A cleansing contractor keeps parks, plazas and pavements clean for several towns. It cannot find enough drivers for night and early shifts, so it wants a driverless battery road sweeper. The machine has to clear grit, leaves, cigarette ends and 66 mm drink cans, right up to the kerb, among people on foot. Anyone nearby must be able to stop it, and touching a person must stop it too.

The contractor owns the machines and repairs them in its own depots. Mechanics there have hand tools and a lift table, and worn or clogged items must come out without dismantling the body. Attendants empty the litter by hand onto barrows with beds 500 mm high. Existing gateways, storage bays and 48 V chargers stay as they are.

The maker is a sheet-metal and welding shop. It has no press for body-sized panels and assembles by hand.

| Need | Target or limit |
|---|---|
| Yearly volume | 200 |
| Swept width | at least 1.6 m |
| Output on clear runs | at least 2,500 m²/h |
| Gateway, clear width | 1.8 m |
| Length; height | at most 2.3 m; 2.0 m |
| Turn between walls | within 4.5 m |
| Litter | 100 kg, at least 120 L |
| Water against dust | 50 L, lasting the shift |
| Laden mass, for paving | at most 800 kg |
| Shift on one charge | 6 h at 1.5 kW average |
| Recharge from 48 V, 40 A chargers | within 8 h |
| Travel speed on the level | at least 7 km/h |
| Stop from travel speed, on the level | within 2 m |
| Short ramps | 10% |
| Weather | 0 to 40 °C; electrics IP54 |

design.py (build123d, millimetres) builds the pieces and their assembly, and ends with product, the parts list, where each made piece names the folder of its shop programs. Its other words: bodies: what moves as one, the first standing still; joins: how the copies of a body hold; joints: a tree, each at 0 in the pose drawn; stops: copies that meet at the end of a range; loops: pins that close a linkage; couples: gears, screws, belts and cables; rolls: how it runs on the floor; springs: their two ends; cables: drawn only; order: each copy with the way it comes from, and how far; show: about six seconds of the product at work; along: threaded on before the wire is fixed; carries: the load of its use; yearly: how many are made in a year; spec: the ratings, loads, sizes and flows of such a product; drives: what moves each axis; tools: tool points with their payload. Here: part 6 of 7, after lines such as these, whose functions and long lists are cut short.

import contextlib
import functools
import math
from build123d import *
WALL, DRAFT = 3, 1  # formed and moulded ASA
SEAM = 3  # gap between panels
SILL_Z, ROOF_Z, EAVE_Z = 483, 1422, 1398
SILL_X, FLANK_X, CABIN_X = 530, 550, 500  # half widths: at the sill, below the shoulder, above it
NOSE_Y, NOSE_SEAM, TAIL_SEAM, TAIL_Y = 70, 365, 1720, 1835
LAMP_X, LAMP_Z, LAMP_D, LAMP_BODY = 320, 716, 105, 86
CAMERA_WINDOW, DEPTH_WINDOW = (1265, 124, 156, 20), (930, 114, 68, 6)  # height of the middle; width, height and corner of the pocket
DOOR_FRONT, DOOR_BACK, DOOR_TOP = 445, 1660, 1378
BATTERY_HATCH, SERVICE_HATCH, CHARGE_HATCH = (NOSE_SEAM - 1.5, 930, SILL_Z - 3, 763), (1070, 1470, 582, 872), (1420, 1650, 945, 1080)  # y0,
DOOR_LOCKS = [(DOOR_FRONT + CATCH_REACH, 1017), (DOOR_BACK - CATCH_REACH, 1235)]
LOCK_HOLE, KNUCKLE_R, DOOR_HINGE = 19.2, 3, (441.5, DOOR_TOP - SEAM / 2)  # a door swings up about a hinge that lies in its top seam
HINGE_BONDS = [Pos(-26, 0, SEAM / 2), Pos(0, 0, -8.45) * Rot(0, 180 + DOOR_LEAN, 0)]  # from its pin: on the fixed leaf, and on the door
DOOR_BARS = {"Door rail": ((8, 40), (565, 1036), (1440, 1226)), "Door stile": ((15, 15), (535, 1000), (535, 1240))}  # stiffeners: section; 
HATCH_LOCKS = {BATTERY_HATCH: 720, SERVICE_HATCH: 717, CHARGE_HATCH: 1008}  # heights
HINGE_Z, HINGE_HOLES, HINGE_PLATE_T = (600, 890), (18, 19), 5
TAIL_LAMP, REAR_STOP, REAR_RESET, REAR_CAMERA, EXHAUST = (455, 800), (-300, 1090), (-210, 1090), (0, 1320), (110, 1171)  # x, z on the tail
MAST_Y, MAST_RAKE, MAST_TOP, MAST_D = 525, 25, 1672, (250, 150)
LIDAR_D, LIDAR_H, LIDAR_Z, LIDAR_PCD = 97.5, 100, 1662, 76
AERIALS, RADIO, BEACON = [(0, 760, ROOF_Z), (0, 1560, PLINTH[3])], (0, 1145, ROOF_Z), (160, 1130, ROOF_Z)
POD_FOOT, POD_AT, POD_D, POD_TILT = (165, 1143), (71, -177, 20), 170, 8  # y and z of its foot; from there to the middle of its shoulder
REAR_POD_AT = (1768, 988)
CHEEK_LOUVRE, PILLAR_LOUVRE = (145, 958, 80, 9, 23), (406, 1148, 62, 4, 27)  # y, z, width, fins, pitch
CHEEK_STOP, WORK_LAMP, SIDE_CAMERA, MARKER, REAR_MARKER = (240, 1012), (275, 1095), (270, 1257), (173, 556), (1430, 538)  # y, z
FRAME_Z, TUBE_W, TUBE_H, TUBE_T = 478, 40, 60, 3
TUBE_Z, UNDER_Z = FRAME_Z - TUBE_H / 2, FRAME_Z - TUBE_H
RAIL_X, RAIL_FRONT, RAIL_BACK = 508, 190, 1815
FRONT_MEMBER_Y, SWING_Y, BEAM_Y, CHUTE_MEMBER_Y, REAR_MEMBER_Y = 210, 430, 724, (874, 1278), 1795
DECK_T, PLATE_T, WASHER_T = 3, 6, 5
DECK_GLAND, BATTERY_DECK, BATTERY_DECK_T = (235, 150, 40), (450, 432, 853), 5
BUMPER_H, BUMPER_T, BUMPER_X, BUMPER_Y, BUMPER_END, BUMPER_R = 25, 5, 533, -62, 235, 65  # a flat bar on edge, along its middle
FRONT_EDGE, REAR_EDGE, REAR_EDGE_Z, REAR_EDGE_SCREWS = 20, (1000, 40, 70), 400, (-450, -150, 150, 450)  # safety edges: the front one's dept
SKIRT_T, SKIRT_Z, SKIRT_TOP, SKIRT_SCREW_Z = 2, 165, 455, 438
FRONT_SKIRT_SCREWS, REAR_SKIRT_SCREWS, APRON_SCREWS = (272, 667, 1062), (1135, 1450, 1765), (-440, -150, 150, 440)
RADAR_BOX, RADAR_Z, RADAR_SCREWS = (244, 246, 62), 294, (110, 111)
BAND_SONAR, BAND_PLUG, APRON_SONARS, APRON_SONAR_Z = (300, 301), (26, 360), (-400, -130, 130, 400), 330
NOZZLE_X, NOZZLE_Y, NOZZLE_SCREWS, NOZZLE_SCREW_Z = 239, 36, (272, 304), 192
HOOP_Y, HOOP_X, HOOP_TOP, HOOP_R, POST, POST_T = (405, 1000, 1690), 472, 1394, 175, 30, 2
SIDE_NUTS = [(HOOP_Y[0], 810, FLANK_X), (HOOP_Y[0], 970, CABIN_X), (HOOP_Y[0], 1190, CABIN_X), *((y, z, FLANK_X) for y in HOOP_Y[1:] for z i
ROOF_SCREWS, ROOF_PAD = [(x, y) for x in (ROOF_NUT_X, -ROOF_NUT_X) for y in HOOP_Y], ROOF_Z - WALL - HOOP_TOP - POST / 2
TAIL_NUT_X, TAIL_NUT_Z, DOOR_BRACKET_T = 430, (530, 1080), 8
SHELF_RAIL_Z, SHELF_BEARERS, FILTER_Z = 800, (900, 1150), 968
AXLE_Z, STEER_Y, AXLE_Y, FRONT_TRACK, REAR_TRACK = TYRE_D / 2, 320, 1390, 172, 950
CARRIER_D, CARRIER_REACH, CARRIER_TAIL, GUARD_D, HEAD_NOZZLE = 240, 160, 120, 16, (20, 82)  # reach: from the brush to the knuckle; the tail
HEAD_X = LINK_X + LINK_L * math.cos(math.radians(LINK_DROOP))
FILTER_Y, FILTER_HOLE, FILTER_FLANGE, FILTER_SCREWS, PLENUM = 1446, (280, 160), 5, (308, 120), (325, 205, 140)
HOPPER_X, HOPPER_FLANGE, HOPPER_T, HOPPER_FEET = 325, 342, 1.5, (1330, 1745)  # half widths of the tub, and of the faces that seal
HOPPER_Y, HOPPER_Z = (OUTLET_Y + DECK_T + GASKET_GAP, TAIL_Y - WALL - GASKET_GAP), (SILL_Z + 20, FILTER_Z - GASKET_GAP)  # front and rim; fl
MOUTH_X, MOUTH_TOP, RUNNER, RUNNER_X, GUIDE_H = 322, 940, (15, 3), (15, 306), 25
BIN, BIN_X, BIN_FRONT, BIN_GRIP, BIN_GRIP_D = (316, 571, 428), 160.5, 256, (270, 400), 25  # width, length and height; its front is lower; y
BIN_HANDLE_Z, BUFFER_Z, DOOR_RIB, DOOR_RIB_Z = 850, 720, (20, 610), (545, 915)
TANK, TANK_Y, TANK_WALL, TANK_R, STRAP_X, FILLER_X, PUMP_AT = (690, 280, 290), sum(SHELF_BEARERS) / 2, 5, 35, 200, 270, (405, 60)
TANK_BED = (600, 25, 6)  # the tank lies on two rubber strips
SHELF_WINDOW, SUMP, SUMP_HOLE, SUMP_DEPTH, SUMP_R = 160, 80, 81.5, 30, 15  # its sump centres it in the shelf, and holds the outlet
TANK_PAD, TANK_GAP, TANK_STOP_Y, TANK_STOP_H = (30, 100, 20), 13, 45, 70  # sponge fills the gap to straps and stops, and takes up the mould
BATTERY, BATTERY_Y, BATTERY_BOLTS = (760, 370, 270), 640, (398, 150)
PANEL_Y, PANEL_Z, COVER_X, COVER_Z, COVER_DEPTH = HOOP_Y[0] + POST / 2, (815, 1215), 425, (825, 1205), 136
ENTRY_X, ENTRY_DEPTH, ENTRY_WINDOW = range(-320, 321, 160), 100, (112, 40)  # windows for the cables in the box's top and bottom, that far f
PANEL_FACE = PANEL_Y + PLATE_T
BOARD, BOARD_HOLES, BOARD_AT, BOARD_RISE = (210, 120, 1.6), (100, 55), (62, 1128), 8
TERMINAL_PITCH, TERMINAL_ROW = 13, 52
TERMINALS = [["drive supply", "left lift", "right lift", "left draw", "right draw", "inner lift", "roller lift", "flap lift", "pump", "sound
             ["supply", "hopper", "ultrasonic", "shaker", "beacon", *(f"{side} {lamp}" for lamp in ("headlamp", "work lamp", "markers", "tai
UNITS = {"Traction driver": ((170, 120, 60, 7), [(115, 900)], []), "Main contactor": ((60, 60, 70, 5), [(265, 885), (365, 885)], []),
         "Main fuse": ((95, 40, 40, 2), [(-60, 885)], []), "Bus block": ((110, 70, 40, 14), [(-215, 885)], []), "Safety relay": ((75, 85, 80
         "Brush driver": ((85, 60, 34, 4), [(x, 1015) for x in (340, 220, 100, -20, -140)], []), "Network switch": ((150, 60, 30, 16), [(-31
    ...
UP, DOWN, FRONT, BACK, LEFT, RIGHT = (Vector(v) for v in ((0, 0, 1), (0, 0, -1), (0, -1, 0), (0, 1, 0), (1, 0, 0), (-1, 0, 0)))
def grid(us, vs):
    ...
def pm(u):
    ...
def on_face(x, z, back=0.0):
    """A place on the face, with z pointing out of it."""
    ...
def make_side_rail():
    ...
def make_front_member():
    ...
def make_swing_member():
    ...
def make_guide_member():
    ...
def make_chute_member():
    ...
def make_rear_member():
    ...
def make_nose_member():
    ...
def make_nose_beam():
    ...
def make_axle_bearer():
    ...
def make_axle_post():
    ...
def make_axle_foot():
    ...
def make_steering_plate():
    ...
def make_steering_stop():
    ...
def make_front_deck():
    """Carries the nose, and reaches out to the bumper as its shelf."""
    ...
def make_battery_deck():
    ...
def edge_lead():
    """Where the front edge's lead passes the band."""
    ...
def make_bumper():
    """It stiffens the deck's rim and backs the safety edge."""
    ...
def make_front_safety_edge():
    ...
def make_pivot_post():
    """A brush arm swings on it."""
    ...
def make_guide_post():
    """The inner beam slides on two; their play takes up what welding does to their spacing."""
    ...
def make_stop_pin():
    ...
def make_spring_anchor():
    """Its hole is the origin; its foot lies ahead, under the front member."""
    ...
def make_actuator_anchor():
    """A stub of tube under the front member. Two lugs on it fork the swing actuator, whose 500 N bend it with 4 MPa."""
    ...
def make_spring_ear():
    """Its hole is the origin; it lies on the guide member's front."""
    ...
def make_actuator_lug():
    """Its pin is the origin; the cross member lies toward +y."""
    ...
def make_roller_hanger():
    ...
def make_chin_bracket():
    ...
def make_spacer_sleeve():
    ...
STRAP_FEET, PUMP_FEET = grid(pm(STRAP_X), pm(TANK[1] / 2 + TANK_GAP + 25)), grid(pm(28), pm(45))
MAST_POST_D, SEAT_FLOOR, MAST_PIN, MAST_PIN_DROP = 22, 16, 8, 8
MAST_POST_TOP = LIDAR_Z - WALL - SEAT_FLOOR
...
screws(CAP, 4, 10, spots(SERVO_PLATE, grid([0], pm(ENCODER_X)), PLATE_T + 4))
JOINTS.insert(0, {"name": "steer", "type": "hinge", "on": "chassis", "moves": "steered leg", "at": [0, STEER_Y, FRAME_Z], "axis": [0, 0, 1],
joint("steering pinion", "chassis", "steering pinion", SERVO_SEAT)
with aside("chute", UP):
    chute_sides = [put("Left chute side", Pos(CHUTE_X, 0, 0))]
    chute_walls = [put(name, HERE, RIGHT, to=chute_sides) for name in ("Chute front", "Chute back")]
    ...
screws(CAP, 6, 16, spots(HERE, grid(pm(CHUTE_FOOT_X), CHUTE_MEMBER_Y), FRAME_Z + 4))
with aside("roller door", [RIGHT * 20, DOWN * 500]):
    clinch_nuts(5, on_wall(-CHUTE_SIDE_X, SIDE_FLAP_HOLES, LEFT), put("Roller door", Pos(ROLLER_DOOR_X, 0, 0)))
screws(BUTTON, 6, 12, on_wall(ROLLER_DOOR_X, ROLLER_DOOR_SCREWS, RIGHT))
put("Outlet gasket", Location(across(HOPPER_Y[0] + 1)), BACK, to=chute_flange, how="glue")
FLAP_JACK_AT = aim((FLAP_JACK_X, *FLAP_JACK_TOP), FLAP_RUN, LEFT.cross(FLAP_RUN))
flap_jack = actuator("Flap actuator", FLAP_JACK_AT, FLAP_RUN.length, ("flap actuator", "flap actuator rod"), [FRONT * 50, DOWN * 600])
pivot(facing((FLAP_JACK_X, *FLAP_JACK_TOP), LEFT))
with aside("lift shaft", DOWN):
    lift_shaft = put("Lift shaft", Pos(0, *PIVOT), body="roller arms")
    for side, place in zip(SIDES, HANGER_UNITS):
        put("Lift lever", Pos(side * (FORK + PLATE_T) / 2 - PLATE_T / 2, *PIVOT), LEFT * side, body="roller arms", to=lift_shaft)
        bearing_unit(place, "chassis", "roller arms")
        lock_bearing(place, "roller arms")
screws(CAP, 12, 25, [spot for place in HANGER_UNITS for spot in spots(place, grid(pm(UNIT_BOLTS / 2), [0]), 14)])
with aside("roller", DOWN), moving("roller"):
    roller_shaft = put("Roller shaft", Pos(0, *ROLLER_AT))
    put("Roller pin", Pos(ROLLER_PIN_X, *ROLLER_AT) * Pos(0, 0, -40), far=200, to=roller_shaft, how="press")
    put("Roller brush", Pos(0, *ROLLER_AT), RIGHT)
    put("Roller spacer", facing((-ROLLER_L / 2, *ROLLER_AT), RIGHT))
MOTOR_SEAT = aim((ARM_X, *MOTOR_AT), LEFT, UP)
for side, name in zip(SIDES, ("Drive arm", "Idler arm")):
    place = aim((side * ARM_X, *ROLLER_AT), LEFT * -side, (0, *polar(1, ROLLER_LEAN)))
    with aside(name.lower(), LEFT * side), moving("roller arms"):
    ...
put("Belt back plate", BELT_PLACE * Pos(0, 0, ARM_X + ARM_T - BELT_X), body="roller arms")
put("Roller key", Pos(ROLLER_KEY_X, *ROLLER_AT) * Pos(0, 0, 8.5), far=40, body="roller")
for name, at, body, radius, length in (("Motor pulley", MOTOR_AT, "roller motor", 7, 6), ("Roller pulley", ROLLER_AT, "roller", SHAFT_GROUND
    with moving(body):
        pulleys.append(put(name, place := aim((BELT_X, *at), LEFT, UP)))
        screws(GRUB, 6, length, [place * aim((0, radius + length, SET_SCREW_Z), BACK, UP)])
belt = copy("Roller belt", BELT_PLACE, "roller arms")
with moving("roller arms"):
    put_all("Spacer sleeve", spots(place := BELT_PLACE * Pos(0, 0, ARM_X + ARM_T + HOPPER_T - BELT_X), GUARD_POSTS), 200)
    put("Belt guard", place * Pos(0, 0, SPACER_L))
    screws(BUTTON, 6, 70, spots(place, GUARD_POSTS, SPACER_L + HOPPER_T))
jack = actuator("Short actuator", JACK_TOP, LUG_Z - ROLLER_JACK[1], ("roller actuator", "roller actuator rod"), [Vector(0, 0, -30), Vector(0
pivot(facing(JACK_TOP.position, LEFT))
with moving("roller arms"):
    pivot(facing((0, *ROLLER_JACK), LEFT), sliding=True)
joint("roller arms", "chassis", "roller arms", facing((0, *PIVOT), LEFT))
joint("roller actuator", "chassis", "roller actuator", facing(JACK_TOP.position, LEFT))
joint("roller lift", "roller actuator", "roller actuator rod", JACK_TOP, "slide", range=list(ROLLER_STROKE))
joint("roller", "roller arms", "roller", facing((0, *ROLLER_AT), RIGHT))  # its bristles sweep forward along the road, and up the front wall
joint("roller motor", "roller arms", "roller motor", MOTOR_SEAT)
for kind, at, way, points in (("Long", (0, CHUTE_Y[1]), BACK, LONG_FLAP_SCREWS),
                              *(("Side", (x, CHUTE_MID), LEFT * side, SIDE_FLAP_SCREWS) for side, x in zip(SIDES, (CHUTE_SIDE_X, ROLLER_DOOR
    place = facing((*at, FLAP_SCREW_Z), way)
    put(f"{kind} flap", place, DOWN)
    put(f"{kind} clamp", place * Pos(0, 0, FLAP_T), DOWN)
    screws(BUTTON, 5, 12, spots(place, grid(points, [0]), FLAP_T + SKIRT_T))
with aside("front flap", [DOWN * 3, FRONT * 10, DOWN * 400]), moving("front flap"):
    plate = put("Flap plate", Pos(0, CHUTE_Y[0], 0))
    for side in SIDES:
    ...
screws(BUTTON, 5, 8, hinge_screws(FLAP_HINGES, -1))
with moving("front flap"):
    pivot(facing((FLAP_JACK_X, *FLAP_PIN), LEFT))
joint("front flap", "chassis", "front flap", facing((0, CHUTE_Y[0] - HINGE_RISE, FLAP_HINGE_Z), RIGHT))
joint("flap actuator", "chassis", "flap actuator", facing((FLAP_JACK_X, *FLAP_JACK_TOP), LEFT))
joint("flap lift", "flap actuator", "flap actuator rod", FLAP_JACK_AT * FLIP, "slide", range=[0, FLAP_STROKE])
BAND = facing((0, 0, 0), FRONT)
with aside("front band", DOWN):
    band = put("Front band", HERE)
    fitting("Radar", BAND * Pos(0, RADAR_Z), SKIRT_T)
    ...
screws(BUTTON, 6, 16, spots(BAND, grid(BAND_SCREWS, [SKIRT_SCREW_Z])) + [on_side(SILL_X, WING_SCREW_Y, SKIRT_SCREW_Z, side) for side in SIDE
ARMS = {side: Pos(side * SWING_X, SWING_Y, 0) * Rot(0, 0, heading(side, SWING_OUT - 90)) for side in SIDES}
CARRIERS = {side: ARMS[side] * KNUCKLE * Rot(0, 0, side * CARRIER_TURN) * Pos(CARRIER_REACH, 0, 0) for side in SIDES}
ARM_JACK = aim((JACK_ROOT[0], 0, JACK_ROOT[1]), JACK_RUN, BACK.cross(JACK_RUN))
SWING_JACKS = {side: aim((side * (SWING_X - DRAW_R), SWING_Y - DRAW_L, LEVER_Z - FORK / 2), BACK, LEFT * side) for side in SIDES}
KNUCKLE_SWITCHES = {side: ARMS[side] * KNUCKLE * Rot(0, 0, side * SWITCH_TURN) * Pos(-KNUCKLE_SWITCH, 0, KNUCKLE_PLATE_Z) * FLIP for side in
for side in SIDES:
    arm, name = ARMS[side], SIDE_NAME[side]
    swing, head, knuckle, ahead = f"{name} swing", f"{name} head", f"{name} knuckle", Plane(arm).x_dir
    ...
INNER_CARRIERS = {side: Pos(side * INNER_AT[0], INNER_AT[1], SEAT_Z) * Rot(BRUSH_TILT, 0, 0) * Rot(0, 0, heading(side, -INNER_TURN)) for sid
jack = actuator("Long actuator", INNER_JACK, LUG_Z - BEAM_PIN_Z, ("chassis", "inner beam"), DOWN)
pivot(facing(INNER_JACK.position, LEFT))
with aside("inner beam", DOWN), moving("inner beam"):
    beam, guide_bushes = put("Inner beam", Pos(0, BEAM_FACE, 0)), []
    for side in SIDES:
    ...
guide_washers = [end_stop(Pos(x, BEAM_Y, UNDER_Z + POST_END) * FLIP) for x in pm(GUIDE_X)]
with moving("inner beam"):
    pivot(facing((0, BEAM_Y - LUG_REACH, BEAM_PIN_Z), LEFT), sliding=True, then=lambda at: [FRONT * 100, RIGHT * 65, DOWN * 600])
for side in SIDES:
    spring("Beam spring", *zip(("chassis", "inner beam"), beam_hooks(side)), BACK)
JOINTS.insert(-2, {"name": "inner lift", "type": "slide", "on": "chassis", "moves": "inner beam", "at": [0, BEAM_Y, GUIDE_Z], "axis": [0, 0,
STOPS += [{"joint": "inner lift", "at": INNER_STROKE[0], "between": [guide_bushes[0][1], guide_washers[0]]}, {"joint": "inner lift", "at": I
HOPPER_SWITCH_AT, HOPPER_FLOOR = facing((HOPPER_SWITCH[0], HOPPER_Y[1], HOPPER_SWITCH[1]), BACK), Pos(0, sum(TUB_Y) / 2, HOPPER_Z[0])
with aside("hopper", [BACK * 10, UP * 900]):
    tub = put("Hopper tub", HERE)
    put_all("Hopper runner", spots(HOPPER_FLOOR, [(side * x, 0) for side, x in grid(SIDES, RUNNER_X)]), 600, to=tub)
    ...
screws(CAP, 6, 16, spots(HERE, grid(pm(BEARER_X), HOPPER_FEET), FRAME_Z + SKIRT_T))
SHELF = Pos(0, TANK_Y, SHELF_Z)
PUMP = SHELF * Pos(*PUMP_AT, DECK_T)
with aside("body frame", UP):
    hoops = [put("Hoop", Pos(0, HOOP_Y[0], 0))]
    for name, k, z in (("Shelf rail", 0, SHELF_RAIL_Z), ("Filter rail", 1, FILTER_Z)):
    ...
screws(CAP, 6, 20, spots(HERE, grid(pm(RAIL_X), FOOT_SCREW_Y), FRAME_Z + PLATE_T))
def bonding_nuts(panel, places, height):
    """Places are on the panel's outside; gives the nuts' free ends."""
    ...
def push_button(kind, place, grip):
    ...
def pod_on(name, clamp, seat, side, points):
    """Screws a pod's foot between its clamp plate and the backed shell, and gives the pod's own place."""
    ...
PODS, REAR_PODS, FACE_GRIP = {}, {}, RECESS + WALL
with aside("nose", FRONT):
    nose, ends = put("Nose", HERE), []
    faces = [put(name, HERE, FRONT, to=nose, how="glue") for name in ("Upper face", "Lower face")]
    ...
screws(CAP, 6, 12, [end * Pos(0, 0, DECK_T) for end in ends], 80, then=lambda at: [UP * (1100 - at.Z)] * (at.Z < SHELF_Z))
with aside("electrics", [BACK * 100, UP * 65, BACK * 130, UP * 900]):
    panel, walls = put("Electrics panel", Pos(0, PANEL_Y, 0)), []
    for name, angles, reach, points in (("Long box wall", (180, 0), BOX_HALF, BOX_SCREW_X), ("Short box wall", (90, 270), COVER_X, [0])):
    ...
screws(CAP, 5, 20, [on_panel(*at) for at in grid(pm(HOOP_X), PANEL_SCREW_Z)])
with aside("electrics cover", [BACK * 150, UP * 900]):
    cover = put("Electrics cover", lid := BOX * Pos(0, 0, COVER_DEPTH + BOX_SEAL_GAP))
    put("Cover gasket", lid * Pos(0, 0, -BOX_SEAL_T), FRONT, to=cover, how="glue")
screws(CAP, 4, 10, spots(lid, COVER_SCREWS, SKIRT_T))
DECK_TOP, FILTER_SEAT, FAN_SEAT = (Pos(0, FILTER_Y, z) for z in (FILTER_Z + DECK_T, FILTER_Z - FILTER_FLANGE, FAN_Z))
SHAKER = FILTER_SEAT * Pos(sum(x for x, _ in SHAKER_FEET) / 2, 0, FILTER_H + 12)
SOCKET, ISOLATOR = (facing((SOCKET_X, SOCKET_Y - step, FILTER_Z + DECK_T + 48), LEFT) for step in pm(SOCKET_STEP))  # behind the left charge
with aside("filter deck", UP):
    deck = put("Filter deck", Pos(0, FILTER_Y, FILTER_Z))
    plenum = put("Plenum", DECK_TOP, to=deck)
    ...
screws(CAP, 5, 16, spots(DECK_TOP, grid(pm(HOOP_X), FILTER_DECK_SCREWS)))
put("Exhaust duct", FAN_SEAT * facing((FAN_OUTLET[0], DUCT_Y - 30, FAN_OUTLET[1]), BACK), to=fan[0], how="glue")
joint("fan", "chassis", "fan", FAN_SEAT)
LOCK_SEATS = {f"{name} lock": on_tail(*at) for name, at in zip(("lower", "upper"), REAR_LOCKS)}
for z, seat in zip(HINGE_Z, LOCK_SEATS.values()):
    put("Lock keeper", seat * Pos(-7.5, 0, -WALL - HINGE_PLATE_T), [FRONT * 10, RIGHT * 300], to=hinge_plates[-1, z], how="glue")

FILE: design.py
with aside("tail", BACK):
    tail = put("Tail", HERE)
    push_button("Stop", on_tail(*REAR_STOP), WALL)
    push_button("Reset", on_tail(*REAR_RESET), WALL)
    fitting("Camera", on_tail(*REAR_CAMERA))
    for side in SIDES:
        fitting("Tail lamp", on_tail(side * TAIL_LAMP[0], TAIL_LAMP[1]))
        put("Rear pod backing", on_tail_flank(*REAR_POD_AT, side) * Pos(0, 0, -WALL - DECK_T), [LEFT * (-side * 30), FRONT * 200], to=tail, how="glue")
        pod, REAR_PODS[side] = pod_on("Rear pod", "Rear pod clamp", on_tail_flank(*REAR_POD_AT, side), 1, REAR_POD_SCREWS)
        floor = REAR_PODS[side] * Pos(REAR_POD_REACH, 0, REAR_POD_Z[0]) * FLIP
        with aside(f"{SIDE_NAME[side]} rear camera", out_of(floor), 80):
            put("Rear pod floor", floor, to=pod, how="glue")
            fitting("Camera", floor * Pos(0, 0, DECK_T), DECK_T)
    put("Exhaust grille", on_tail(*EXHAUST))
    screws(BUTTON, 5, 16, spots(on_tail(*EXHAUST), GRILLE_BOLTS, SKIRT_T))
    nuts(5, under(on_tail(*EXHAUST), GRILLE_BOLTS, -WALL))
    put("Tail seal", Pos(0, SEAL_Y[1], 0), FRONT, to=tail, how="glue")
    ends = bonding_nuts(tail, [on_tail(*at) for at in grid(pm(TAIL_NUT_X), TAIL_NUT_Z)], 10)
screws(CAP, 6, 12, [end * Pos(0, 0, DECK_T) for end in ends], 200, then=lambda at: [LEFT * math.copysign(400, at.X)])
with aside("filter", [DOWN * 200, BACK * 900]):  # through the hopper, as in service
    put("Dust filter", FILTER_SEAT)
    put("Filter shaker", SHAKER)
    screws(CAP, 6, 16, spots(FILTER_SEAT, SHAKER_FEET, FILTER_H + 18))
screws(BUTTON, 5, 16, under(FILTER_SEAT, FILTER_BOLTS), 200, then=lambda at: [BACK * 900])


def lock_cam(name, seat, body, far=1500, **way):
    with moving(body):
        step([copy(name, seat)], [out_of(seat) * -far, *way["then"](seat.position)] if way else -out_of(seat))
        put_all("Shaft washer", [place := seat * Pos(0, 0, -LOCK_L - 0.05 - DECK_T) * FLIP], far, **way)
        screws(BUTTON, 5, 10, [place * Pos(0, 0, DECK_T)], far, **way)


DOOR_OPEN, HINGE_SEATS, bins = {**dict.fromkeys(LOCK_SEATS, 90), "rear door": 170}, [on_tail(HINGE_X, z) for z in HINGE_Z], {}
for side in SIDES:
    body, seat = f"{SIDE_NAME[side]} bin", Pos(side * BIN_X, TUB_Y[0], HOPPER_Z[0] + RUNNER[1])
    with aside(body, BACK), moving(body):
        bins[body] = put("Bin tray", seat)
        wall = put("Bin side", seat * Pos((HOPPER_T - BIN[0]) / 2, 0), RIGHT, to=bins[body])
        grip = put("Bin grip", seat * facing((HOPPER_T - BIN[0] / 2, *BIN_GRIP), LEFT), to=wall)
        put("Bin side", seat * Pos((BIN[0] - HOPPER_T) / 2, 0), LEFT, to=[bins[body], grip])
        put("Hopper handle", Pos(side * BIN_X, TUB_Y[0] + BIN[1], BIN_HANDLE_Z), BACK, to=bins[body])
with aside("rear door", BACK), moving("rear door"):
    leaf = put("Rear door", Pos(0, TAIL_Y, 0))
    for z in DOOR_RIB_Z:
        put("Rear door rib", Pos(0, TAIL_Y - WALL - DOOR_RIB[0] / 2, z), FRONT, to=leaf, how="glue")
    for place in spots(on_tail(0, BUFFER_Z), grid(pm(BIN_X), [0])):
        put("Door buffer", place * Pos(0, 0, -WALL) * FLIP)
        screws(BUTTON, 6, 10, [place])
    locks = {body: put_unit(seat, [("Lock barrel", "rear door"), ("Lock plug", body)]) for body, seat in LOCK_SEATS.items()}
    put_all("Lock nut", [seat * Pos(0, 0, -WALL) * FLIP for seat in LOCK_SEATS.values()], 100)
    door_hinges = hinges("Torque hinge", HINGE_SEATS, 16)
    nuts(5, [spot * Pos(0, 0, -4 - WALL) * FLIP for spot in hinge_screws(HINGE_SEATS, 1)])
screws(BUTTON, 5, 12, hinge_screws(HINGE_SEATS, -1))
joint("rear door", "chassis", "rear door", Pos(HINGE_X, TAIL_Y + HINGE_RISE, HINGE_Z[0]) * FLIP, range=[0, DOOR_OPEN["rear door"]], after=dict.fromkeys(LOCK_SEATS, 90), holds_by=door_hinges[0])
for body, seat in LOCK_SEATS.items():
    lock_cam("Lock cam", seat, body, 200, then=lambda at: [RIGHT * 400])
    joint(body, "rear door", body, seat, range=[0, 90], holds_by=locks[body])
for side, (body, tray) in zip(SIDES, bins.items()):
    joint(body, "chassis", body, facing((side * BIN_X, HOPPER_Y[1], HOPPER_Z[0] + RUNNER[1]), BACK), "slide", range=[0, BIN[1] + 50], after=DOOR_OPEN, comes_out=True, holds_by="hand")
    STOPS.append({"joint": body, "at": 0, "between": [tray, hopper_front]})


# ---------------------------------------------------------------- sides with their doors, tank and roof
def side_lock(name, seat, on, sense):
    """A quarter-turn lock whose cam lies along the seat's x, and turns up to open."""
    unit = put_unit(seat, [("Side lock barrel", on), ("Side lock plug", name)])
    put("Lock nut", seat * Pos(0, 0, -WALL) * FLIP)
    lock_cam("Side cam", seat, name)
    joint(name, on, name, seat * (HERE if sense > 0 else FLIP), range=[0, 90], holds_by=unit)


def rearward(x, y, z, side):
    """A place on a side, with x pointing to the rear."""
    return on_side(x, y, z, side) * mirror_turn(side)


for side in SIDES:
    name, outward = SIDE_NAME[side], LEFT * side
    door, flap = f"{name} door", f"{name} charge hatch"
    door_locks = {f"{door} front lock": rearward(CABIN_X, *DOOR_LOCKS[0], side) * HALF_TURN, f"{door} rear lock": rearward(CABIN_X, *DOOR_LOCKS[1], side)}
    hatch_locks = [rearward(FLANK_X, *hatch_lock(hatch), side) for hatch in HATCH_LOCKS]
    door_hinge = Pos(side * DOOR_HINGE[0], (DOOR_FRONT + DOOR_BACK) / 2, DOOR_HINGE[1]) * mirror_turn(side)
    flap_hinge = aim((side * (FLANK_X + KNUCKLE_R), CHARGE_HATCH[0] + SEAM / 2, sum(CHARGE_HATCH[2:]) / 2), FRONT, outward)
    with aside(f"{name} side", outward):
        panel = put(f"{name.capitalize()} side", HERE)
        eave = put("Eave rail", Pos(0, sum(HOOP_Y[::2]) / 2, 0) * mirror_turn(side), -outward, to=panel, how="glue")
        put("Pillar louvre", on_side(CABIN_X, *PILLAR_LOUVRE[:2], side), to=panel, how="glue")
        fitting("Side marker", on_sill(*REAR_MARKER, side), WALL + 0.1)
        eave_bond = put("Hinge bond", door_hinge * HINGE_BONDS[0], DOWN, 40, to=eave, how="glue")
        first_lock = len(JOINTS)
        with aside(door, outward), moving(door):
            leaf = put(f"{name.capitalize()} door", HERE)
            for piece, ((depth, _), start, end) in DOOR_BARS.items():
                put(piece, aim((side * (CABIN_X - WALL - depth / 2), *start), Vector(0, *end) - Vector(0, *start), outward), -outward, to=leaf, how="glue")
            door_bond = put("Hinge bond", door_hinge * HINGE_BONDS[1], far=40, to=leaf, how="glue")
            hinge = put_unit(door_hinge, [("Door hinge fixed leaf", "chassis"), ("Door hinge moving leaf", door)], (UP * 0.7 - outward).normalized())
            JOINS += [[hinge[0], eave_bond, "glue"], [hinge[1], door_bond, "glue"]]
        with moving(door):
            for (lock, seat), sense in zip(door_locks.items(), (-side, side)):
                side_lock(lock, seat, door, sense)
        joint(door, "chassis", door, facing(door_hinge.position, FRONT * side), range=[0, 120], after=dict.fromkeys(door_locks, 90), holds_by=hinge)
        JOINTS.insert(first_lock, JOINTS.pop())
        hinge = put_unit(flap_hinge, [("Hatch hinge fixed leaf", "chassis"), ("Hatch hinge moving leaf", flap)], [BACK * 40, outward * -200])
        with moving(flap):
            leaf = put("Charge hatch", Pos(side * (FLANK_X - WALL / 2) - WALL / 2, 0, 0), [BACK * 2.5, outward * 200])
            side_lock(f"{flap} lock", hatch_locks[2], flap, side)
        JOINS += [[hinge[0], panel, "glue"], [hinge[1], leaf, "glue"]]
        joint(flap, "chassis", flap, Pos(flap_hinge.position) * (FLIP if side > 0 else HERE), range=[0, 120], after={f"{flap} lock": 90}, holds_by=hinge)
        JOINTS.insert(first_lock, JOINTS.pop())
        put(f"{name.capitalize()} door seal", HERE, -outward, to=panel, how="glue")
        for place in (*door_locks.values(), hatch_locks[2]):
            put("Lock keeper", place * Pos(0, 0, -WALL), [Plane(place).x_dir * 20, outward * -200], to=panel, how="glue")
        for place in hatch_locks[:2]:
            put("Catch plate", place * Pos(0, 0, -WALL), -outward, 40, to=panel, how="glue")
        ends = [end for x, height in ((CABIN_X, 10), (FLANK_X, 60)) for end in bonding_nuts(panel, [on_side(x, y, z, side) for y, z, wall in SIDE_NUTS if wall == x], height)]
    out_by_the_top = lambda at: ([UP * (1200 - at.Z), outward * -100, UP * 100, FRONT * 60, UP * 200] if at.Y > HOOP_Y[1] + POST else
                                 [outward * -100, FRONT * (25 if at.Y < PANEL_Y else 200), UP * (1500 - at.Z)])
    put_all("Heavy washer", [end * Pos(0, 0, POST) for end in ends], 30, then=out_by_the_top)
    screws(CAP, 6, 40, [end * Pos(0, 0, POST + HEAVY_T) for end in ends], 60, then=out_by_the_top)

TANK_SEAT = SHELF * Pos(0, 0, DECK_T)
TANK_AT = TANK_SEAT * Pos(0, 0, TANK_BED[2])
TANK_OUTLET = TANK_AT * Pos(0, 0, -SUMP_DEPTH) * FLIP
put("Water pump", PUMP, [UP * 90, RIGHT * 200, UP * 600])
screws(CAP, 5, 16, spots(PUMP, PUMP_FEET, 4), 110, then=lambda at: [RIGHT * 200, UP * 600])
for side, stop in zip(SIDES, tank_stops):
    place = TANK_SEAT * aim((side * (TANK[0] / 2 + TANK_GAP), TANK_STOP_Y, TANK_STOP_H - 18), RIGHT * side, UP)
    put("Tank pad", place, [RIGHT * (side * 50), UP * 600], to=stop, how="glue")
put_all("Tank bed", spots(TANK_SEAT, grid([0], pm((SHELF_WINDOW + TANK_BED[1]) / 2 + TANK_BED[2]))), 600, to=shelf, how="glue")
with aside("tank", [UP * 70, FRONT * 250, RIGHT * 9, UP * 700]):
    tank = put("Water tank", TANK_AT)
    put("Tank cap", TANK_AT * Pos(FILLER_X, 0, TANK[2]), to=tank, how="press")
    put("Tank outlet", TANK_OUTLET, far=60, to=tank, how="press")
    for side in SIDES:
        with aside(f"{SIDE_NAME[side]} tank strap", UP):
            strap = put("Tank strap", seat := TANK_SEAT * Pos(side * STRAP_X, 0))
            put("Strap liner", seat, DOWN, to=strap, how="glue")
screws(CAP, 6, 16, spots(TANK_SEAT, STRAP_FEET, SKIRT_T), 600)

with aside("roof", UP):
    roof = put("Roof", HERE)
    for at in AERIALS:
        fitting("Satellite aerial", Pos(*at))
    fitting("Radio aerial", Pos(*RADIO))
    put_unit(Pos(*BEACON), [("Beacon", None), ("Beacon lens", None)])
    put("Thin nut M12x1", Pos(*BEACON) * Pos(0, 0, -WALL) * FLIP)
    put("Post grommet", Pos(0, MAST_Y, ROOF_Z), far=30, to=roof, how="press")
    put("Roof grommet", Pos(0, MAST_Y + 50, ROOF_Z), far=30, to=roof, how="press")
    for side in SIDES:
        put("Roof seal", Pos(0, sum(SEAL_Y) / 2, 0) * mirror_turn(side), LEFT * side, to=roof, how="glue")
put_all("Sealing washer", spots(HERE, ROOF_SCREWS, ROOF_Z), 30)
screws(BUTTON, 6, 30, spots(HERE, ROOF_SCREWS, ROOF_Z + HEAVY_T))
LIDAR_AT = Pos(0, MAST_Y, LIDAR_Z)
with aside("mast", UP):
    put("Mast", Pos(0, MAST_Y, ROOF_Z))
    put_unit(LIDAR_AT, [("Lidar", None), ("Lidar window", None)])
    with aside("lidar seat", DOWN):
        seat = put("Lidar seat", LIDAR_AT * Pos(0, 0, -WALL))
        put("Mast pin", facing((6, MAST_Y, MAST_POST_TOP - MAST_PIN_DROP), LEFT), to=seat, how="press")
    screws(CAP, 4, 16, under(LIDAR_AT, LIDAR_BOLTS, -WALL - 6), 300)
    put("Mast rod", LIDAR_AT * Pos(0, 0, -WALL - 1), DOWN)
out_by_the_hatch = lambda at: [BACK * 150, DOWN * 700, RIGHT * 700]
washers(8, [place := Pos(0, MAST_Y, HOOP_TOP + POST / 2 - POST_T) * FLIP], 60, then=out_by_the_hatch)
nuts(8, [place * Pos(0, 0, WASHERS[8][2])], then=lambda at: [DOWN * 40, *out_by_the_hatch(at)])

# The battery goes in by the right hatch, as it does in service
put("Battery", BATTERY_SEAT, RIGHT)
screws(BOLT, 8, 20, spots(BATTERY_SEAT, grid(*map(pm, BATTERY_BOLTS)), 5), 60, then=lambda at: [LEFT * math.copysign(600, at.X)])
for side in SIDES:
    name = SIDE_NAME[side]
    for kind, hatch in (("battery hatch", BATTERY_HATCH), ("service hatch", SERVICE_HATCH)):
        edge = Vector(side * (FLANK_X - WALL), max(hatch[0] + SEAM, NOSE_SEAM + SEAM / 2), HATCH_LOCKS[hatch])
        with aside(f"{name} {kind}", [Vector(side * 4, 22, 0), LEFT * (side * 300)], turn={"at": listed(edge), "axis": [0, 0, -side], "angle": 10}):
            cover = put(f"{name.capitalize()} {kind}", HERE)
            put("Hatch tongue", aim(edge, LEFT * side, BACK), LEFT * -side, 40, to=cover, how="glue")
    seats = [rearward(FLANK_X + 0.1, *hatch_lock(BATTERY_HATCH), side), rearward(FLANK_X, *hatch_lock(SERVICE_HATCH), side)]  # the battery hatch is formed that much thicker
    washers(6, seats[:1])
    put("Sealing washer", seats[1])
    screws(BUTTON, 6, 12, [seat * Pos(0, 0, rise) for seat, rise in zip(seats, (WASHERS[6][2], HEAVY_T))])


# ---------------------------------------------------------------- apron and skirts
APRON = facing((0, RAIL_BACK + SKIRT_T, 0), BACK)
with aside("rear apron", BACK):
    apron = put("Rear apron", Pos(0, RAIL_BACK, 0))
    put("Edge grommet", REAR_EDGE_AT := APRON * Pos(0, REAR_EDGE_Z), far=30, to=apron, how="press")
    put("Rear safety edge", REAR_EDGE_AT)
    screws(BUTTON, 5, 10, under(REAR_EDGE_AT, grid(REAR_EDGE_SCREWS, [0]), -SKIRT_T))
    for x in APRON_SONARS:
        fitting("Ultrasonic sensor", APRON * Pos(x, APRON_SONAR_Z), SKIRT_T)
screws(BUTTON, 6, 16, spots(APRON, grid(APRON_SCREWS, [SKIRT_SCREW_Z])))
for side in SIDES:
    put("Front skirt", Pos(side * SILL_X, FRONT_SKIRT_SCREWS[1], 0) * mirror_turn(side), LEFT * side)
    put("Rear skirt", Pos(side * (SILL_X - SKIRT_T / 2) - SKIRT_T / 2, 0, 0), LEFT * side)
    screws(BUTTON, 6, 16, [on_side(SILL_X, y, SKIRT_SCREW_Z, side) for y in FRONT_SKIRT_SCREWS + REAR_SKIRT_SCREWS])

# ---------------------------------------------------------------- harness and hoses
CABLES = []
# Each run is drawn by itself; their ties, sleeves, plugs and push-in tees are left out
POWER, RETURN, SIGNAL, SAFETY, CAN, WATER = "#e07b1a plastic", "black rubber", "#3a3d42 plastic", "#c9a227 plastic", "#7a3fb0 plastic", "#3f8fd6 plastic"
LANE_Y, LOW_LANE, HIGH_LANE, DROP_X = PANEL_FACE + ENTRY_DEPTH, 778, 1262, 469
FRONT_LANE, SOCKETS_TAKEN = PANEL_Y - 65, {}
DRAW_LEAD_Y = SWING_Y + 100  # behind the sweep of the swing lever


def in_box(point):
    return abs(point.X) < COVER_X and 0 < point.Y - PANEL_FACE < COVER_DEPTH and COVER_Z[0] < point.Z < COVER_Z[1]


def through_seal(inner, outer, d):
    """A cable's way out of the box, by the nearest free insert."""
    upper = outer.Z > inner.Z
    free = {(name, at): (place * Pos(*at)).position for name, place in ENTRIES[upper].items() for at in INSERTS if at not in ENTRY_HOLES[name]}
    name, at = min(free, key=lambda insert: round(abs(free[insert].X - inner.X), 3))
    ENTRY_HOLES[name][at] = d
    x, y, _ = free[name, at]
    return [Vector(inner.X, y, inner.Z), Vector(x, y, inner.Z), Vector(x, y, outer.Z)][abs(x - inner.X) < 7 * d:]  # a short jog is taken aslant


def cable(d, finish, *points):
    """A run through corners, each a point on the chassis or (body, point); it rounds them at 3.5 diameters."""
    route = [(p[0], Vector(p[1])) if isinstance(tuple(p)[0], str) else ("chassis", Vector(p)) for p in points]
    for k in reversed(range(len(route) - 1)):
        (_, a), (_, b) = route[k:k + 2]
        if in_box(a) != in_box(b):
            route[k:k + 2] = [("chassis", p) for p in (through_seal(a, b, d) if in_box(a) else through_seal(b, a, d)[::-1])]
    route = [here for k, here in enumerate(route) if not k or (here[1] - route[k - 1][1]).length > 1]
    through = []
    for k, (body, at) in enumerate(route):
        for other, sign in ((k - 1, -1), (k + 1, 1)):
            if 0 <= other < len(route):
                run = route[other][1] - at
                reach = min(max(3.5 * d, 18), 0.48 * run.length) if 0 < k < len(route) - 1 else 0
                through.append([body, listed(at + run.normalized() * reach), listed(run.normalized() * sign)])
    CABLES.append({"d": d, "finish": finish, "through": through})


def plug(name, k=0):
    """From the next free socket of a unit's k-th copy out to the lane before it."""
    taken = SOCKETS_TAKEN[name, k] = SOCKETS_TAKEN.get((name, k), 0) + 1
    start = (unit_places(name)[k] * Pos(*unit_sockets(name)[taken - 1], UNITS[name][0][2] - 6)).position
    return [tuple(start), (start.X, LANE_Y if in_box(start) else FRONT_LANE, start.Z)]


def terminal_at(name):
    """Where a socket lies on the controller's board."""
    upper = name in TERMINALS[1]
    return TERMINAL_PITCH * (TERMINALS[upper].index(name) - (len(TERMINALS[0]) - 1) / 2), TERMINAL_ROW if upper else -TERMINAL_ROW


def terminal(name):
    start = (on_panel(*BOARD_AT) * Pos(*terminal_at(name), BOARD_RISE + BOARD[2])).position
    return [tuple(start), (start.X, LANE_Y, start.Z)]


def lane(start, z):
    return [*start, (*start[-1][:2], z)]


def link(d, finish, first, second):
    """From socket to socket on the panel; round its edge if they lie on its two faces."""
    if first[-1][1] != second[-1][1]:
        z = HIGH_LANE if first[-1][2] + second[-1][2] > 2 * BOX_MID else LOW_LANE
        first, second = lane(first, z), lane(second, z)
    cable(d, finish, *first, *second[::-1])


def to_hatch(start, x, end):
    """To the back of the charge socket or the isolator."""
    return [*lane(start, HIGH_LANE), (x, 640, HIGH_LANE), (x, end.Y, HIGH_LANE), (x, end.Y, end.Z), end]


def into(place, depth=STUD_L, run=45):
    """The last straight, up to the back of a fitting."""
    return [(place * Pos(0, 0, -depth - run)).position, (place * Pos(0, 0, -depth)).position]


def on(body, place, *points):
    return [(body, (place * Pos(*p)).position) for p in points]


def past_battery(side, y, z):
    """Down between its deck and the left rail, so that it can leave by the right; for that side, on across under the deck."""
    return [(432, y, 590), (DROP_X, y, 520), *[(DROP_X, y, TUBE_Z), (-DROP_X, y, TUBE_Z)] * (side < 0), (side * DROP_X, y, z)]


def down_the_side(start, side, y, z=395):
    return [*lane(start, LOW_LANE), (432, LANE_Y, LOW_LANE), (432, LANE_Y, 700), *past_battery(side, y, z)]

def to_nose(start, end):
    x, z = min(max(end[0].X, -380), 380), end[0].Z
    return [*lane(start, HIGH_LANE), (start[-1][0], 290, HIGH_LANE), (x, 235, min(z + 120, HIGH_LANE - 30)), *end]


def through_deck(side, shift):
    return [(side * DECK_GLAND[0] + shift, DECK_GLAND[1], z) for z in (600, 385)]


def to_band(start, side, shift, end):
    return [*lane(start, LOW_LANE), (side * 250, 440, LOW_LANE), (side * 250, 300, LOW_LANE), *through_deck(side, shift), *end]


def to_tail(start, side, end):
    return [*lane(start, HIGH_LANE), (side * 395, 640, HIGH_LANE), (side * 395, HOOP_Y[2], HIGH_LANE), *end]


def along_arm(side, out, rise):
    name = SIDE_NAME[side]
    return [*on(f"{name} swing", ARMS[side], (70, side * (out + 22), 335 + rise)), *on(f"{name} head", ARMS[side], (285, side * (out - 12), 268 + rise), (315, side * (out + 8), 255 + rise))]


# Battery to bus, and the bus to each driver and converter
POLES = [(x, BATTERY_Y - BATTERY[1] / 2 - 16, FRAME_Z + BATTERY_DECK_T + BATTERY[2] - 60) for x in (-110, -170, -230, -50)]
from_pole = lambda k: [POLES[k], (POLES[k][0], FRONT_LANE, POLES[k][2]), (POLES[k][0], FRONT_LANE, LOW_LANE)]
ISOLATOR_STUDS = [(ISOLATOR * Pos(x, 0, -40)).position for x in pm(9)]
cable(10, POWER, *from_pole(0), *lane(plug("Main fuse"), LOW_LANE)[::-1])
cable(10, RETURN, *from_pole(1), *lane(plug("Bus block"), LOW_LANE)[::-1])
for name, x, end in zip(("Main fuse", "Control fuse"), (345, 360), ISOLATOR_STUDS):
    cable(10, POWER, *to_hatch(plug(name), x, end))
link(10, POWER, plug("Control fuse"), plug("Main contactor"))
link(10, POWER, plug("Main contactor"), plug("Main contactor", 1))
link(10, POWER, plug("Main contactor", 1), plug("Bus block"))
for finish in (POWER, RETURN):
    link(10, finish, plug("Bus block"), plug("Traction driver"))
for k in range(5):
    link(7, POWER, plug("Bus block"), plug("Brush driver", k))
link(7, RETURN, plug("Bus block"), plug("Control fuse"))
for name in ("Converter 24 V", "Converter 12 V"):
    link(7, POWER, plug("Control fuse"), plug(name))
link(7, POWER, plug("Bus block"), plug("Converter 24 V", 1))
link(7, POWER, plug("Converter 24 V"), terminal("supply"))
link(7, POWER, plug("Converter 24 V", 1), terminal("drive supply"))
for first, second in (("Converter 12 V", "Computer"), ("Converter 12 V", "Network switch"), ("Computer", "Network switch"), ("Converter 24 V", "Safety relay")):
    link(5, SIGNAL, plug(first), plug(second))
cable(12, POWER, *from_pole(2), *plug("Charge relay")[::-1])
cable(12, POWER, *to_hatch(plug("Charge relay"), 375, into(SOCKET, 28)[1]))

# Stop circuit; each contactor's cable carries its coil and its mirror contact
for name in ("Main contactor", "Precharge unit", "Traction driver"):
    link(5, SAFETY, plug("Safety relay"), plug(name))
for finish in (SAFETY, POWER, POWER):
    link(5, finish, plug("Precharge unit"), plug("Main contactor", 1))
for at in (REAR_STOP, REAR_RESET):
    cable(5, SAFETY, *to_tail(plug("Safety relay"), -1, into(on_tail(*at), 34)))
for side in SIDES:
    cable(5, SAFETY, *to_nose(plug("Safety relay"), into(on_cheek(*CHEEK_STOP, side), 34 - STOP_SEAT)))
    link(4, SIGNAL, plug("Safety relay"), terminal(f"{SIDE_NAME[side]} knuckle"))  # tells the controller which brush was struck
link(5, SAFETY, plug("Safety relay"), plug("Charge relay"))  # its mirror contacts lie in series with the radio stop's
link(5, SAFETY, plug("Charge relay"), plug("Stop receiver"))
EDGE_ROOT = Vector(edge_lead().position.X, BUMPER_Y - BUMPER_T / 2, BUMPER_Z)
cable(4, SAFETY, *to_band(plug("Safety relay"), 1, 0, [(375, DECK_GLAND[1], 385), *into(edge_lead(), -30, 90), EDGE_ROOT + BACK * 25, EDGE_ROOT]))
cable(4, SAFETY, *lane(plug("Safety relay"), LOW_LANE), (-440, 600, LOW_LANE), (-440, 1600, LOW_LANE), (-440, 1600, REAR_EDGE_Z), *into(REAR_EDGE_AT, -4, 90))

# CAN
can_box, lin_box, net, computer = (functools.partial(plug, *unit) for unit in (("Junction box", 1), ("Junction box", 0), ("Network switch",), ("Computer",)))
for end in (computer(), terminal("CAN"), plug("Brush driver", 4)):
    link(5, CAN, can_box(), end)
for k in range(5):
    link(5, CAN, plug("Brush driver", k), plug("Brush driver", k - 1) if k else plug("Traction driver"))
link(5, CAN, plug("Traction driver"), plug("Safety relay"))
cable(5, CAN, *from_pole(3), *can_box()[::-1])

# Motors and actuators
AXLE_BOX = Vector(150, AXLE_Y + TRACTION_MOTOR[0], AXLE_Z + TRACTION_MOTOR[1] + 90)
for d, finish, shift in ((16, POWER, 0), (7, SIGNAL, 22)):
    x, y = 424 + shift / 2, AXLE_BOX.Y + shift
    cable(d, finish, *lane(plug("Traction driver"), LOW_LANE - 8), (x, 480, LOW_LANE - 8), (x, 560, 560 + shift), (x, y, 560 + shift), (x, y, 388), (AXLE_BOX.X, y, 388), (AXLE_BOX.X, y, AXLE_BOX.Z))
SERVO_PLUG = (SERVO_SEAT * Pos(0, 0, 243)).position
cable(9, POWER, *lane(plug("Bus block"), LOW_LANE), (-250, 370, LOW_LANE), (-200, STEER_Y, 850), SERVO_PLUG + UP * 70, SERVO_PLUG)
cable(5, CAN, *can_box(), SERVO_PLUG + Vector(0, -20, 70), SERVO_PLUG + FRONT * 20)
cable(5, SIGNAL, *lane(terminal("encoder"), LOW_LANE), (0, STEER_Y, LOW_LANE), (0, STEER_Y, KINGPIN_TOP - MAGNET_POCKET[1] + 25))
for k, side in enumerate(SIDES):
    name, gland = SIDE_NAME[side], ((-95, 0, 138), (-48, 0, 138))
    cable(7, RETURN, *down_the_side(plug("Brush driver", 4 * k), side, 475), *along_arm(side, 42, 0), *on(f"{name} knuckle", CARRIERS[side], *gland))
    cable(5, RETURN, *down_the_side(terminal(f"{name} lift"), side, 462), *on(f"{name} actuator", ARMS[side] * ARM_JACK, (20, side * 62, 60), (-38, side * 55, 80), (-38, side * 17, 80)))
    cable(5, RETURN, *down_the_side(terminal(f"{name} draw"), side, DRAW_LEAD_Y), (side * 170, DRAW_LEAD_Y, 385), *on(f"{name} swing actuator", SWING_JACKS[side], (-85, 0, 80), (-55, 0, 80)))
    cable(4, SAFETY, *down_the_side(plug("Safety relay"), side, 500), *along_arm(side, 42, 45)[:2],
          *on(f"{name} head", ARMS[side], (HEAD_X, 0, 325)), *on(f"{name} head", KNUCKLE_SWITCHES[side], (0, 0, -150), (0, 0, -STUD_L)))
    cable(7, RETURN, *down_the_side(plug("Brush driver", 1 + 2 * k), side, 545, 385), (side * 220, 560, 385), *on("inner beam", INNER_CARRIERS[side], (-110, -side * 50, 170), *gland))
cable(9, RETURN, *down_the_side(plug("Brush driver", 2), 1, 770, 385), (400, 762, 370), *on("roller arms", MOTOR_SEAT, (0, 90, -95), (0, 42, -95)))
cable(5, RETURN, *down_the_side(terminal("inner lift"), 1, 600, 400), (80, 630, 385), (17, 630, 385))
cable(5, RETURN, *down_the_side(terminal("roller lift"), 1, 758, TUBE_Z), (110, 758, TUBE_Z), (90, 818, 385), ("roller actuator", (17, 818, 385)))
cable(5, RETURN, *down_the_side(terminal("flap lift"), 1, 845, TUBE_Z), (-130, 845, TUBE_Z), *on("flap actuator", FLAP_JACK_AT, (-38, -60, 80), (-38, -17, 80)))
cable(7, POWER, *lane(plug("Bus block"), HIGH_LANE), (0, 700, HIGH_LANE), (0, FILTER_Y - 55, HIGH_LANE))
cable(5, CAN, *lane(can_box(), HIGH_LANE), (0, 700, HIGH_LANE + 14), (0, FILTER_Y - 55, HIGH_LANE + 14))
GLAND_AT = (DECK_TOP * Pos(SHAKER_GLAND[0], -PLENUM[1], SHAKER_GLAND[1])).position
cable(4, RETURN, *lane(terminal("shaker"), HIGH_LANE), (GLAND_AT.X, 700, HIGH_LANE), (GLAND_AT.X, GLAND_AT.Y - 45, HIGH_LANE), GLAND_AT + FRONT * 45, GLAND_AT + BACK * 50,
      *on("chassis", SHAKER, (260, -150, 35), (260, -95, 25), (0, -95, 25), (0, -50, 25)))  # this loop lets the filter down far enough to pull the shaker's plug
PUMP_LEAD, SHELF_FRONT = (PUMP * Pos(0, -58, 30)).position, SHELF_BEARERS[0] - 100
cable(5, RETURN, *lane(terminal("pump"), LOW_LANE), (PUMP_LEAD.X, 578, LOW_LANE), (PUMP_LEAD.X, SHELF_FRONT, LOW_LANE), (PUMP_LEAD.X, SHELF_FRONT, PUMP_LEAD.Z), PUMP_LEAD)
link(4, RETURN, terminal("sounder"), plug("Sounder"))

# Sensors and lamps
for x, z in FRONT_CAMERAS:
    cable(5, SIGNAL, *to_nose(net(), into(facing((x, bezel_floor(CAMERA_WINDOW), z), FRONT))))
cable(5, SIGNAL, *to_nose(computer(), into(DEPTH_SEAT, 0)))
link(4, SIGNAL, terminal("ultrasonic"), lin_box())
cable(4, SIGNAL, *lin_box(), *into(on_face(*FACE_SONAR)))
cable(5, SIGNAL, *to_band(computer(), -1, 0, into(BAND * Pos(0, RADAR_Z))))
cable(6, SIGNAL, *lane(net(), HIGH_LANE), (0, MAST_Y + 50, 1320), (0, MAST_Y + 50, 1520), *((0, MAST_Y + LIDAR_LEAD[1], z) for z in (1590, LIDAR_Z)))
for start, at in ((computer(), AERIALS[0]), (computer(), AERIALS[1]), (net(), RADIO), (terminal("beacon"), BEACON)):
    cable(5, SIGNAL, *lane(start, HIGH_LANE), (at[0] - 100, at[1] - 60, 1335), *into(Pos(*at), run=at[2] - STUD_L - 1345))
cable(5, SIGNAL, *to_tail(net(), -1, into(on_tail(*REAR_CAMERA))))
cable(4, SIGNAL, *to_tail(terminal("hopper"), -1, [(-380, HOOP_Y[2], HOPPER_SWITCH[1] + 60), *into(HOPPER_SWITCH_AT)]))
for side, name in SIDE_NAME.items():
    inside = on("chassis", PODS[side], (side * 45, -70, 0), (side * (POD_AT[0] - 3), POD_AT[1] + 70, -2))
    cable(5, SIGNAL, *to_nose(net(), into(on_cheek(*POD_FOOT, side), -22, 67)), *inside, *on("chassis", PODS[side] * pod_floor(side), (0, -32.5, -34)))
    cable(5, SIGNAL, *to_nose(net(), [*into(on_nose(*SIDE_CAMERA, side), -8, 55), into(on_cheek(*SIDE_CAMERA, side), STUD_L - HOUSING_REACH)[1]]))
    cable(5, RETURN, *to_nose(terminal(f"{name} headlamp"), into(on_face(side * LAMP_X, LAMP_Z), 58)))
    cable(4, RETURN, *to_nose(terminal(f"{name} work lamp"), into(on_cheek(*WORK_LAMP, side))))
    cable(4, RETURN, *to_nose(terminal(f"{name} markers"), into(on_nose(*MARKER, side))))
    cable(4, RETURN, *to_tail(terminal(f"{name} markers"), side, [])[:-1], (side * 395, SHELF_FRONT, HIGH_LANE), (side * 395, SHELF_FRONT, 870), (side * 400, 1190, 720), *into(on_sill(*REAR_MARKER, side)))
    cable(4, SIGNAL, *to_band(lin_box(), side, 10, into(BAND * Pos(side * BAND_SONAR[0], BAND_SONAR[1]))))
    cable(4, RETURN, *to_tail(terminal(f"{name} tail lamp"), side, [(side * 395, HOOP_Y[2], 880), *into(on_tail(side * TAIL_LAMP[0], TAIL_LAMP[1]))]))
    inside = on("chassis", REAR_PODS[side], (-45, 0, 0), (30, 0, 0), (REAR_POD_REACH, 0, 14), (REAR_POD_REACH, 0, REAR_POD_Z[0] + STUD_L - DECK_T))
    cable(4, SIGNAL, *to_tail(net(), side, [(side * 395, 1755, 1030), *inside]))
    for x in APRON_SONARS[2:]:
        cable(4, SIGNAL, *to_tail(lin_box(), side, [(side * 395, HOOP_Y[2], 385), *into(APRON * Pos(-side * x, APRON_SONAR_Z))]))

# Water: tank to pump, then through push-in tees to the four nozzles
PUMP_PORTS = [(PUMP * Pos(x, -40, 68)).position for x in (-12, 12)]
BARB, TEE = (TANK_OUTLET * Pos(0, 0, 18)).position, Vector(432, 480, 700)
UNDER_SUMP, OVER_PUMP, RISER = BARB + DOWN * 55, PUMP_PORTS[0] + UP * 70, (360, SHELF_FRONT)
cable(12, WATER, BARB, UNDER_SUMP, (*RISER, UNDER_SUMP.Z), (*RISER, OVER_PUMP.Z), OVER_PUMP, PUMP_PORTS[0])
cable(6, WATER, PUMP_PORTS[1], PUMP_PORTS[1] + UP * 40, (440, SHELF_FRONT, PUMP_PORTS[1].Z + 40), (440, SHELF_FRONT, 730), TEE)
for side in SIDES:
    across_front = [TEE, TEE + FRONT * 115, (side * 380, 365, 700)][:3 if side < 0 else 2]
    cable(6, WATER, *across_front, (side * 300, 220, 660), *through_deck(side, -10), (side * NOZZLE_X, NOZZLE_Y, 290), (side * NOZZLE_X, NOZZLE_Y, NOZZLE_SCREW_Z - 6))
    nozzle = CARRIERS[side] * Pos(HEAD_NOZZLE[0], -side * HEAD_NOZZLE[1], PLATE_T)
    cable(6, WATER, TEE, *past_battery(side, 510, 380), *along_arm(side, 46, 10),
          *on(f"{SIDE_NAME[side]} knuckle", CARRIERS[side], (-110, -side * 5, 170)), *on(f"{SIDE_NAME[side]} knuckle", nozzle, (-25, 0, 170), (0, 0, 125), (0, 0, 72)))


def copies(name, piece):
    return [place * piece for place in PLACES[name]]


if __name__ == "__main__":
    assembly = Compound(children=[
        *copies("Side rail", make_side_rail()),  # Side rail
        *copies("Front member", make_front_member()),  # Front member
        *copies("Swing member", make_swing_member()),  # Swing member
        *copies("Guide member", make_guide_member()),  # Guide member
        *copies("Chute member", make_chute_member()),  # Chute member
        *copies("Rear member", make_rear_member()),  # Rear member
        *copies("Nose beam", make_nose_beam()),  # Nose beam
        *copies("Nose member", make_nose_member()),  # Nose member
        *copies("Steering plate", make_steering_plate()),  # Steering plate
        *copies("Front deck", make_front_deck()),  # Front deck
        *copies("Battery deck", make_battery_deck()),  # Battery deck
        *copies("Weld nut", make_weld_nut()),  # Weld nut
        *copies("Bumper", make_bumper()),  # Bumper
        *copies("Front safety edge", make_front_safety_edge()),  # Front safety edge
        *copies("Axle bearer", make_axle_bearer()),  # Axle bearer
        *copies("Axle post", make_axle_post()),  # Axle post
        *copies("Axle foot", make_axle_foot()),  # Axle foot
        *copies("Steering stop", make_steering_stop()),  # Steering stop
        *copies("Pivot post", make_pivot_post()),  # Pivot post
        *copies("Guide post", make_guide_post()),  # Guide post
        *copies("Stop pin", make_stop_pin()),  # Stop pin
        *copies("Spring anchor", make_spring_anchor()),  # Spring anchor
        *copies("Actuator anchor", make_actuator_anchor()),  # Actuator anchor
        *copies("Spring ear", make_spring_ear()),  # Spring ear
        *copies("Actuator lug", make_actuator_lug()),  # Actuator lug
        *copies("Roller hanger", make_roller_hanger()),  # Roller hanger
        *copies("Chin bracket", make_chin_bracket()),  # Chin bracket
        *copies("Gear guard", make_gear_guard()),  # Gear guard
        *copies("Deck grommet", make_grommet("Deck grommet")),  # Deck grommet
        *copies("Rivet nut M6", make_rivet_nut(6)),  # Rivet nut M6
        *copies("Transaxle", make_transaxle()),  # Transaxle
        *copies("Half shaft", make_half_shaft()),  # Half shaft
        *copies("Hexagon bolt M10x25", make_screw(BOLT, 10, 25)),  # Hexagon bolt M10x25
        *copies("Tyre", make_tyre()),  # Tyre
        *copies("Rim", make_rim()),  # Rim
        *copies("Hexagon bolt M10x20", make_screw(BOLT, 10, 20)),  # Hexagon bolt M10x20
        *copies("Steering housing", make_steering_housing()),  # Steering housing
        *copies("Taper cup", make_taper_cup()),  # Taper cup
        *copies("Kingpin", make_kingpin()),  # Kingpin
        *copies("Taper cone", make_taper_cone()),  # Taper cone
        *copies("Kingpin seal", make_kingpin_seal()),  # Kingpin seal
        *copies("Gear seal", make_gear_seal()),  # Gear seal
        *copies("Cap screw M8x25", make_screw(CAP, 8, 25)),  # Cap screw M8x25
        *copies("Steering key", make_steering_key()),  # Steering key
        *copies("Steering gear", make_steering_gear()),  # Steering gear
        *copies("Stop dowel", make_stop_dowel()),  # Stop dowel
        *copies("Washer M20", make_washer(20)),  # Washer M20
        *copies("Lock nut M20", make_nut("ISO7040", 20)),  # Lock nut M20
        *copies("Encoder magnet", make_encoder_magnet()),  # Encoder magnet
        *copies("Front axle", make_front_axle()),  # Front axle
        *copies("Axle pin", make_axle_pin()),  # Axle pin
        *copies("Front hub", make_front_hub()),  # Front hub
        *copies("Bearing inner ring", make_bearing_inner_ring()),  # Bearing inner ring
        *copies("Bearing outer ring", make_bearing_outer_ring()),  # Bearing outer ring
        *copies("Hub spacer", make_hub_spacer()),  # Hub spacer
        *copies("End washer", make_end_washer()),  # End washer
        *copies("Servo pillar", make_servo_pillar()),  # Servo pillar
        *copies("Servo plate", make_servo_plate()),  # Servo plate
        *copies("Steering servo", make_steering_servo()),  # Steering servo
        *copies("Servo shaft", make_servo_shaft()),  # Servo shaft
        *copies("Button screw M5x16", make_screw(BUTTON, 5, 16)),  # Button screw M5x16
        *copies("Steering pinion", make_steering_pinion()),  # Steering pinion
        *copies("Shaft washer", make_shaft_washer()),  # Shaft washer
        *copies("Cap screw M5x16", make_screw(CAP, 5, 16)),  # Cap screw M5x16
        *copies("Cap screw M8x80", make_screw(CAP, 8, 80)),  # Cap screw M8x80
        *copies("Steering encoder", make_steering_encoder()),  # Steering encoder
        *copies("Cap screw M4x10", make_screw(CAP, 4, 10)),  # Cap screw M4x10
        *copies("Left chute side", make_left_chute_side()),  # Left chute side
        *copies("Chute front", make_chute_front()),  # Chute front
        *copies("Chute back", make_chute_back()),  # Chute back
        *copies("Right chute side", make_right_chute_side()),  # Right chute side

        *copies("Chute flange", make_chute_flange()),  # Chute flange
        *copies("Chute foot", make_chute_foot()),  # Chute foot
        *copies("Clinch nut M5", make_clinch_nut(5)),  # Clinch nut M5
        *copies("Clinch nut M6", make_clinch_nut(6)),  # Clinch nut M6
        *copies("Cap screw M6x16", make_screw(CAP, 6, 16)),  # Cap screw M6x16
        *copies("Roller door", make_roller_door()),  # Roller door
        *copies("Button screw M6x12", make_screw(BUTTON, 6, 12)),  # Button screw M6x12
        *copies("Outlet gasket", make_outlet_gasket()),  # Outlet gasket
        *copies("Hopper switch", make_hopper_switch()),  # Hopper switch
        *copies("Thin nut M12x1", make_nut("ISO4035", 12)),  # Thin nut M12x1
        *copies("Flap actuator", make_flap_actuator()),  # Flap actuator
        *copies("Flap actuator rod", make_flap_actuator_rod()),  # Flap actuator rod
        *copies("Eye spacer", make_eye_spacer()),  # Eye spacer
        *copies("Pivot screw", make_pivot_screw()),  # Pivot screw
        *copies("Sliding pivot screw", make_sliding_pivot_screw()),  # Sliding pivot screw
        *copies("Washer M10", make_washer(10)),  # Washer M10
        *copies("Lock nut M8", make_nut("ISO7040", 8)),  # Lock nut M8
        *copies("Lift shaft", make_lift_shaft()),  # Lift shaft
        *copies("Lift lever", make_lift_lever()),  # Lift lever
        *copies("Bearing unit", make_bearing_unit()),  # Bearing unit
        *copies("Bearing unit ring", make_bearing_unit_ring()),  # Bearing unit ring
        *copies("Set screw M6x6", make_screw(GRUB, 6, 6)),  # Set screw M6x6
        *copies("Cap screw M12x25", make_screw(CAP, 12, 25)),  # Cap screw M12x25
        *copies("Roller shaft", make_roller_shaft()),  # Roller shaft
        *copies("Roller pin", make_roller_pin()),  # Roller pin
        *copies("Roller brush", make_roller_brush()),  # Roller brush
        *copies("Roller spacer", make_roller_spacer()),  # Roller spacer
        *copies("Drive arm", make_drive_arm()),  # Drive arm
        *copies("Roller motor", make_roller_motor()),  # Roller motor
        *copies("Roller motor shaft", make_roller_motor_shaft()),  # Roller motor shaft
        *copies("Heavy washer", make_heavy_washer()),  # Heavy washer
        *copies("Button screw M6x25", make_screw(BUTTON, 6, 25)),  # Button screw M6x25
        *copies("Idler arm", make_idler_arm()),  # Idler arm
        *copies("Belt back plate", make_belt_back_plate()),  # Belt back plate
        *copies("Roller key", make_roller_key()),  # Roller key
        *copies("Motor pulley", make_motor_pulley()),  # Motor pulley
        *copies("Roller pulley", make_roller_pulley()),  # Roller pulley
        *copies("Set screw M6x10", make_screw(GRUB, 6, 10)),  # Set screw M6x10
        *copies("Roller belt", make_roller_belt()),  # Roller belt
        *copies("Spacer sleeve", make_spacer_sleeve()),  # Spacer sleeve
        *copies("Belt guard", make_belt_guard()),  # Belt guard
        *copies("Button screw M6x70", make_screw(BUTTON, 6, 70)),  # Button screw M6x70
        *copies("Short actuator", make_short_actuator()),  # Short actuator
        *copies("Short actuator rod", make_short_actuator_rod()),  # Short actuator rod
        *copies("Long flap", make_long_flap()),  # Long flap
        *copies("Long clamp", make_long_clamp()),  # Long clamp
        *copies("Button screw M5x12", make_screw(BUTTON, 5, 12)),  # Button screw M5x12
        *copies("Side flap", make_side_flap()),  # Side flap
        *copies("Side clamp", make_side_clamp()),  # Side clamp
        *copies("Flap plate", make_flap_plate()),  # Flap plate
        *copies("Flap lever", make_flap_lever()),  # Flap lever
        *copies("Flap lip", make_flap_lip()),  # Flap lip
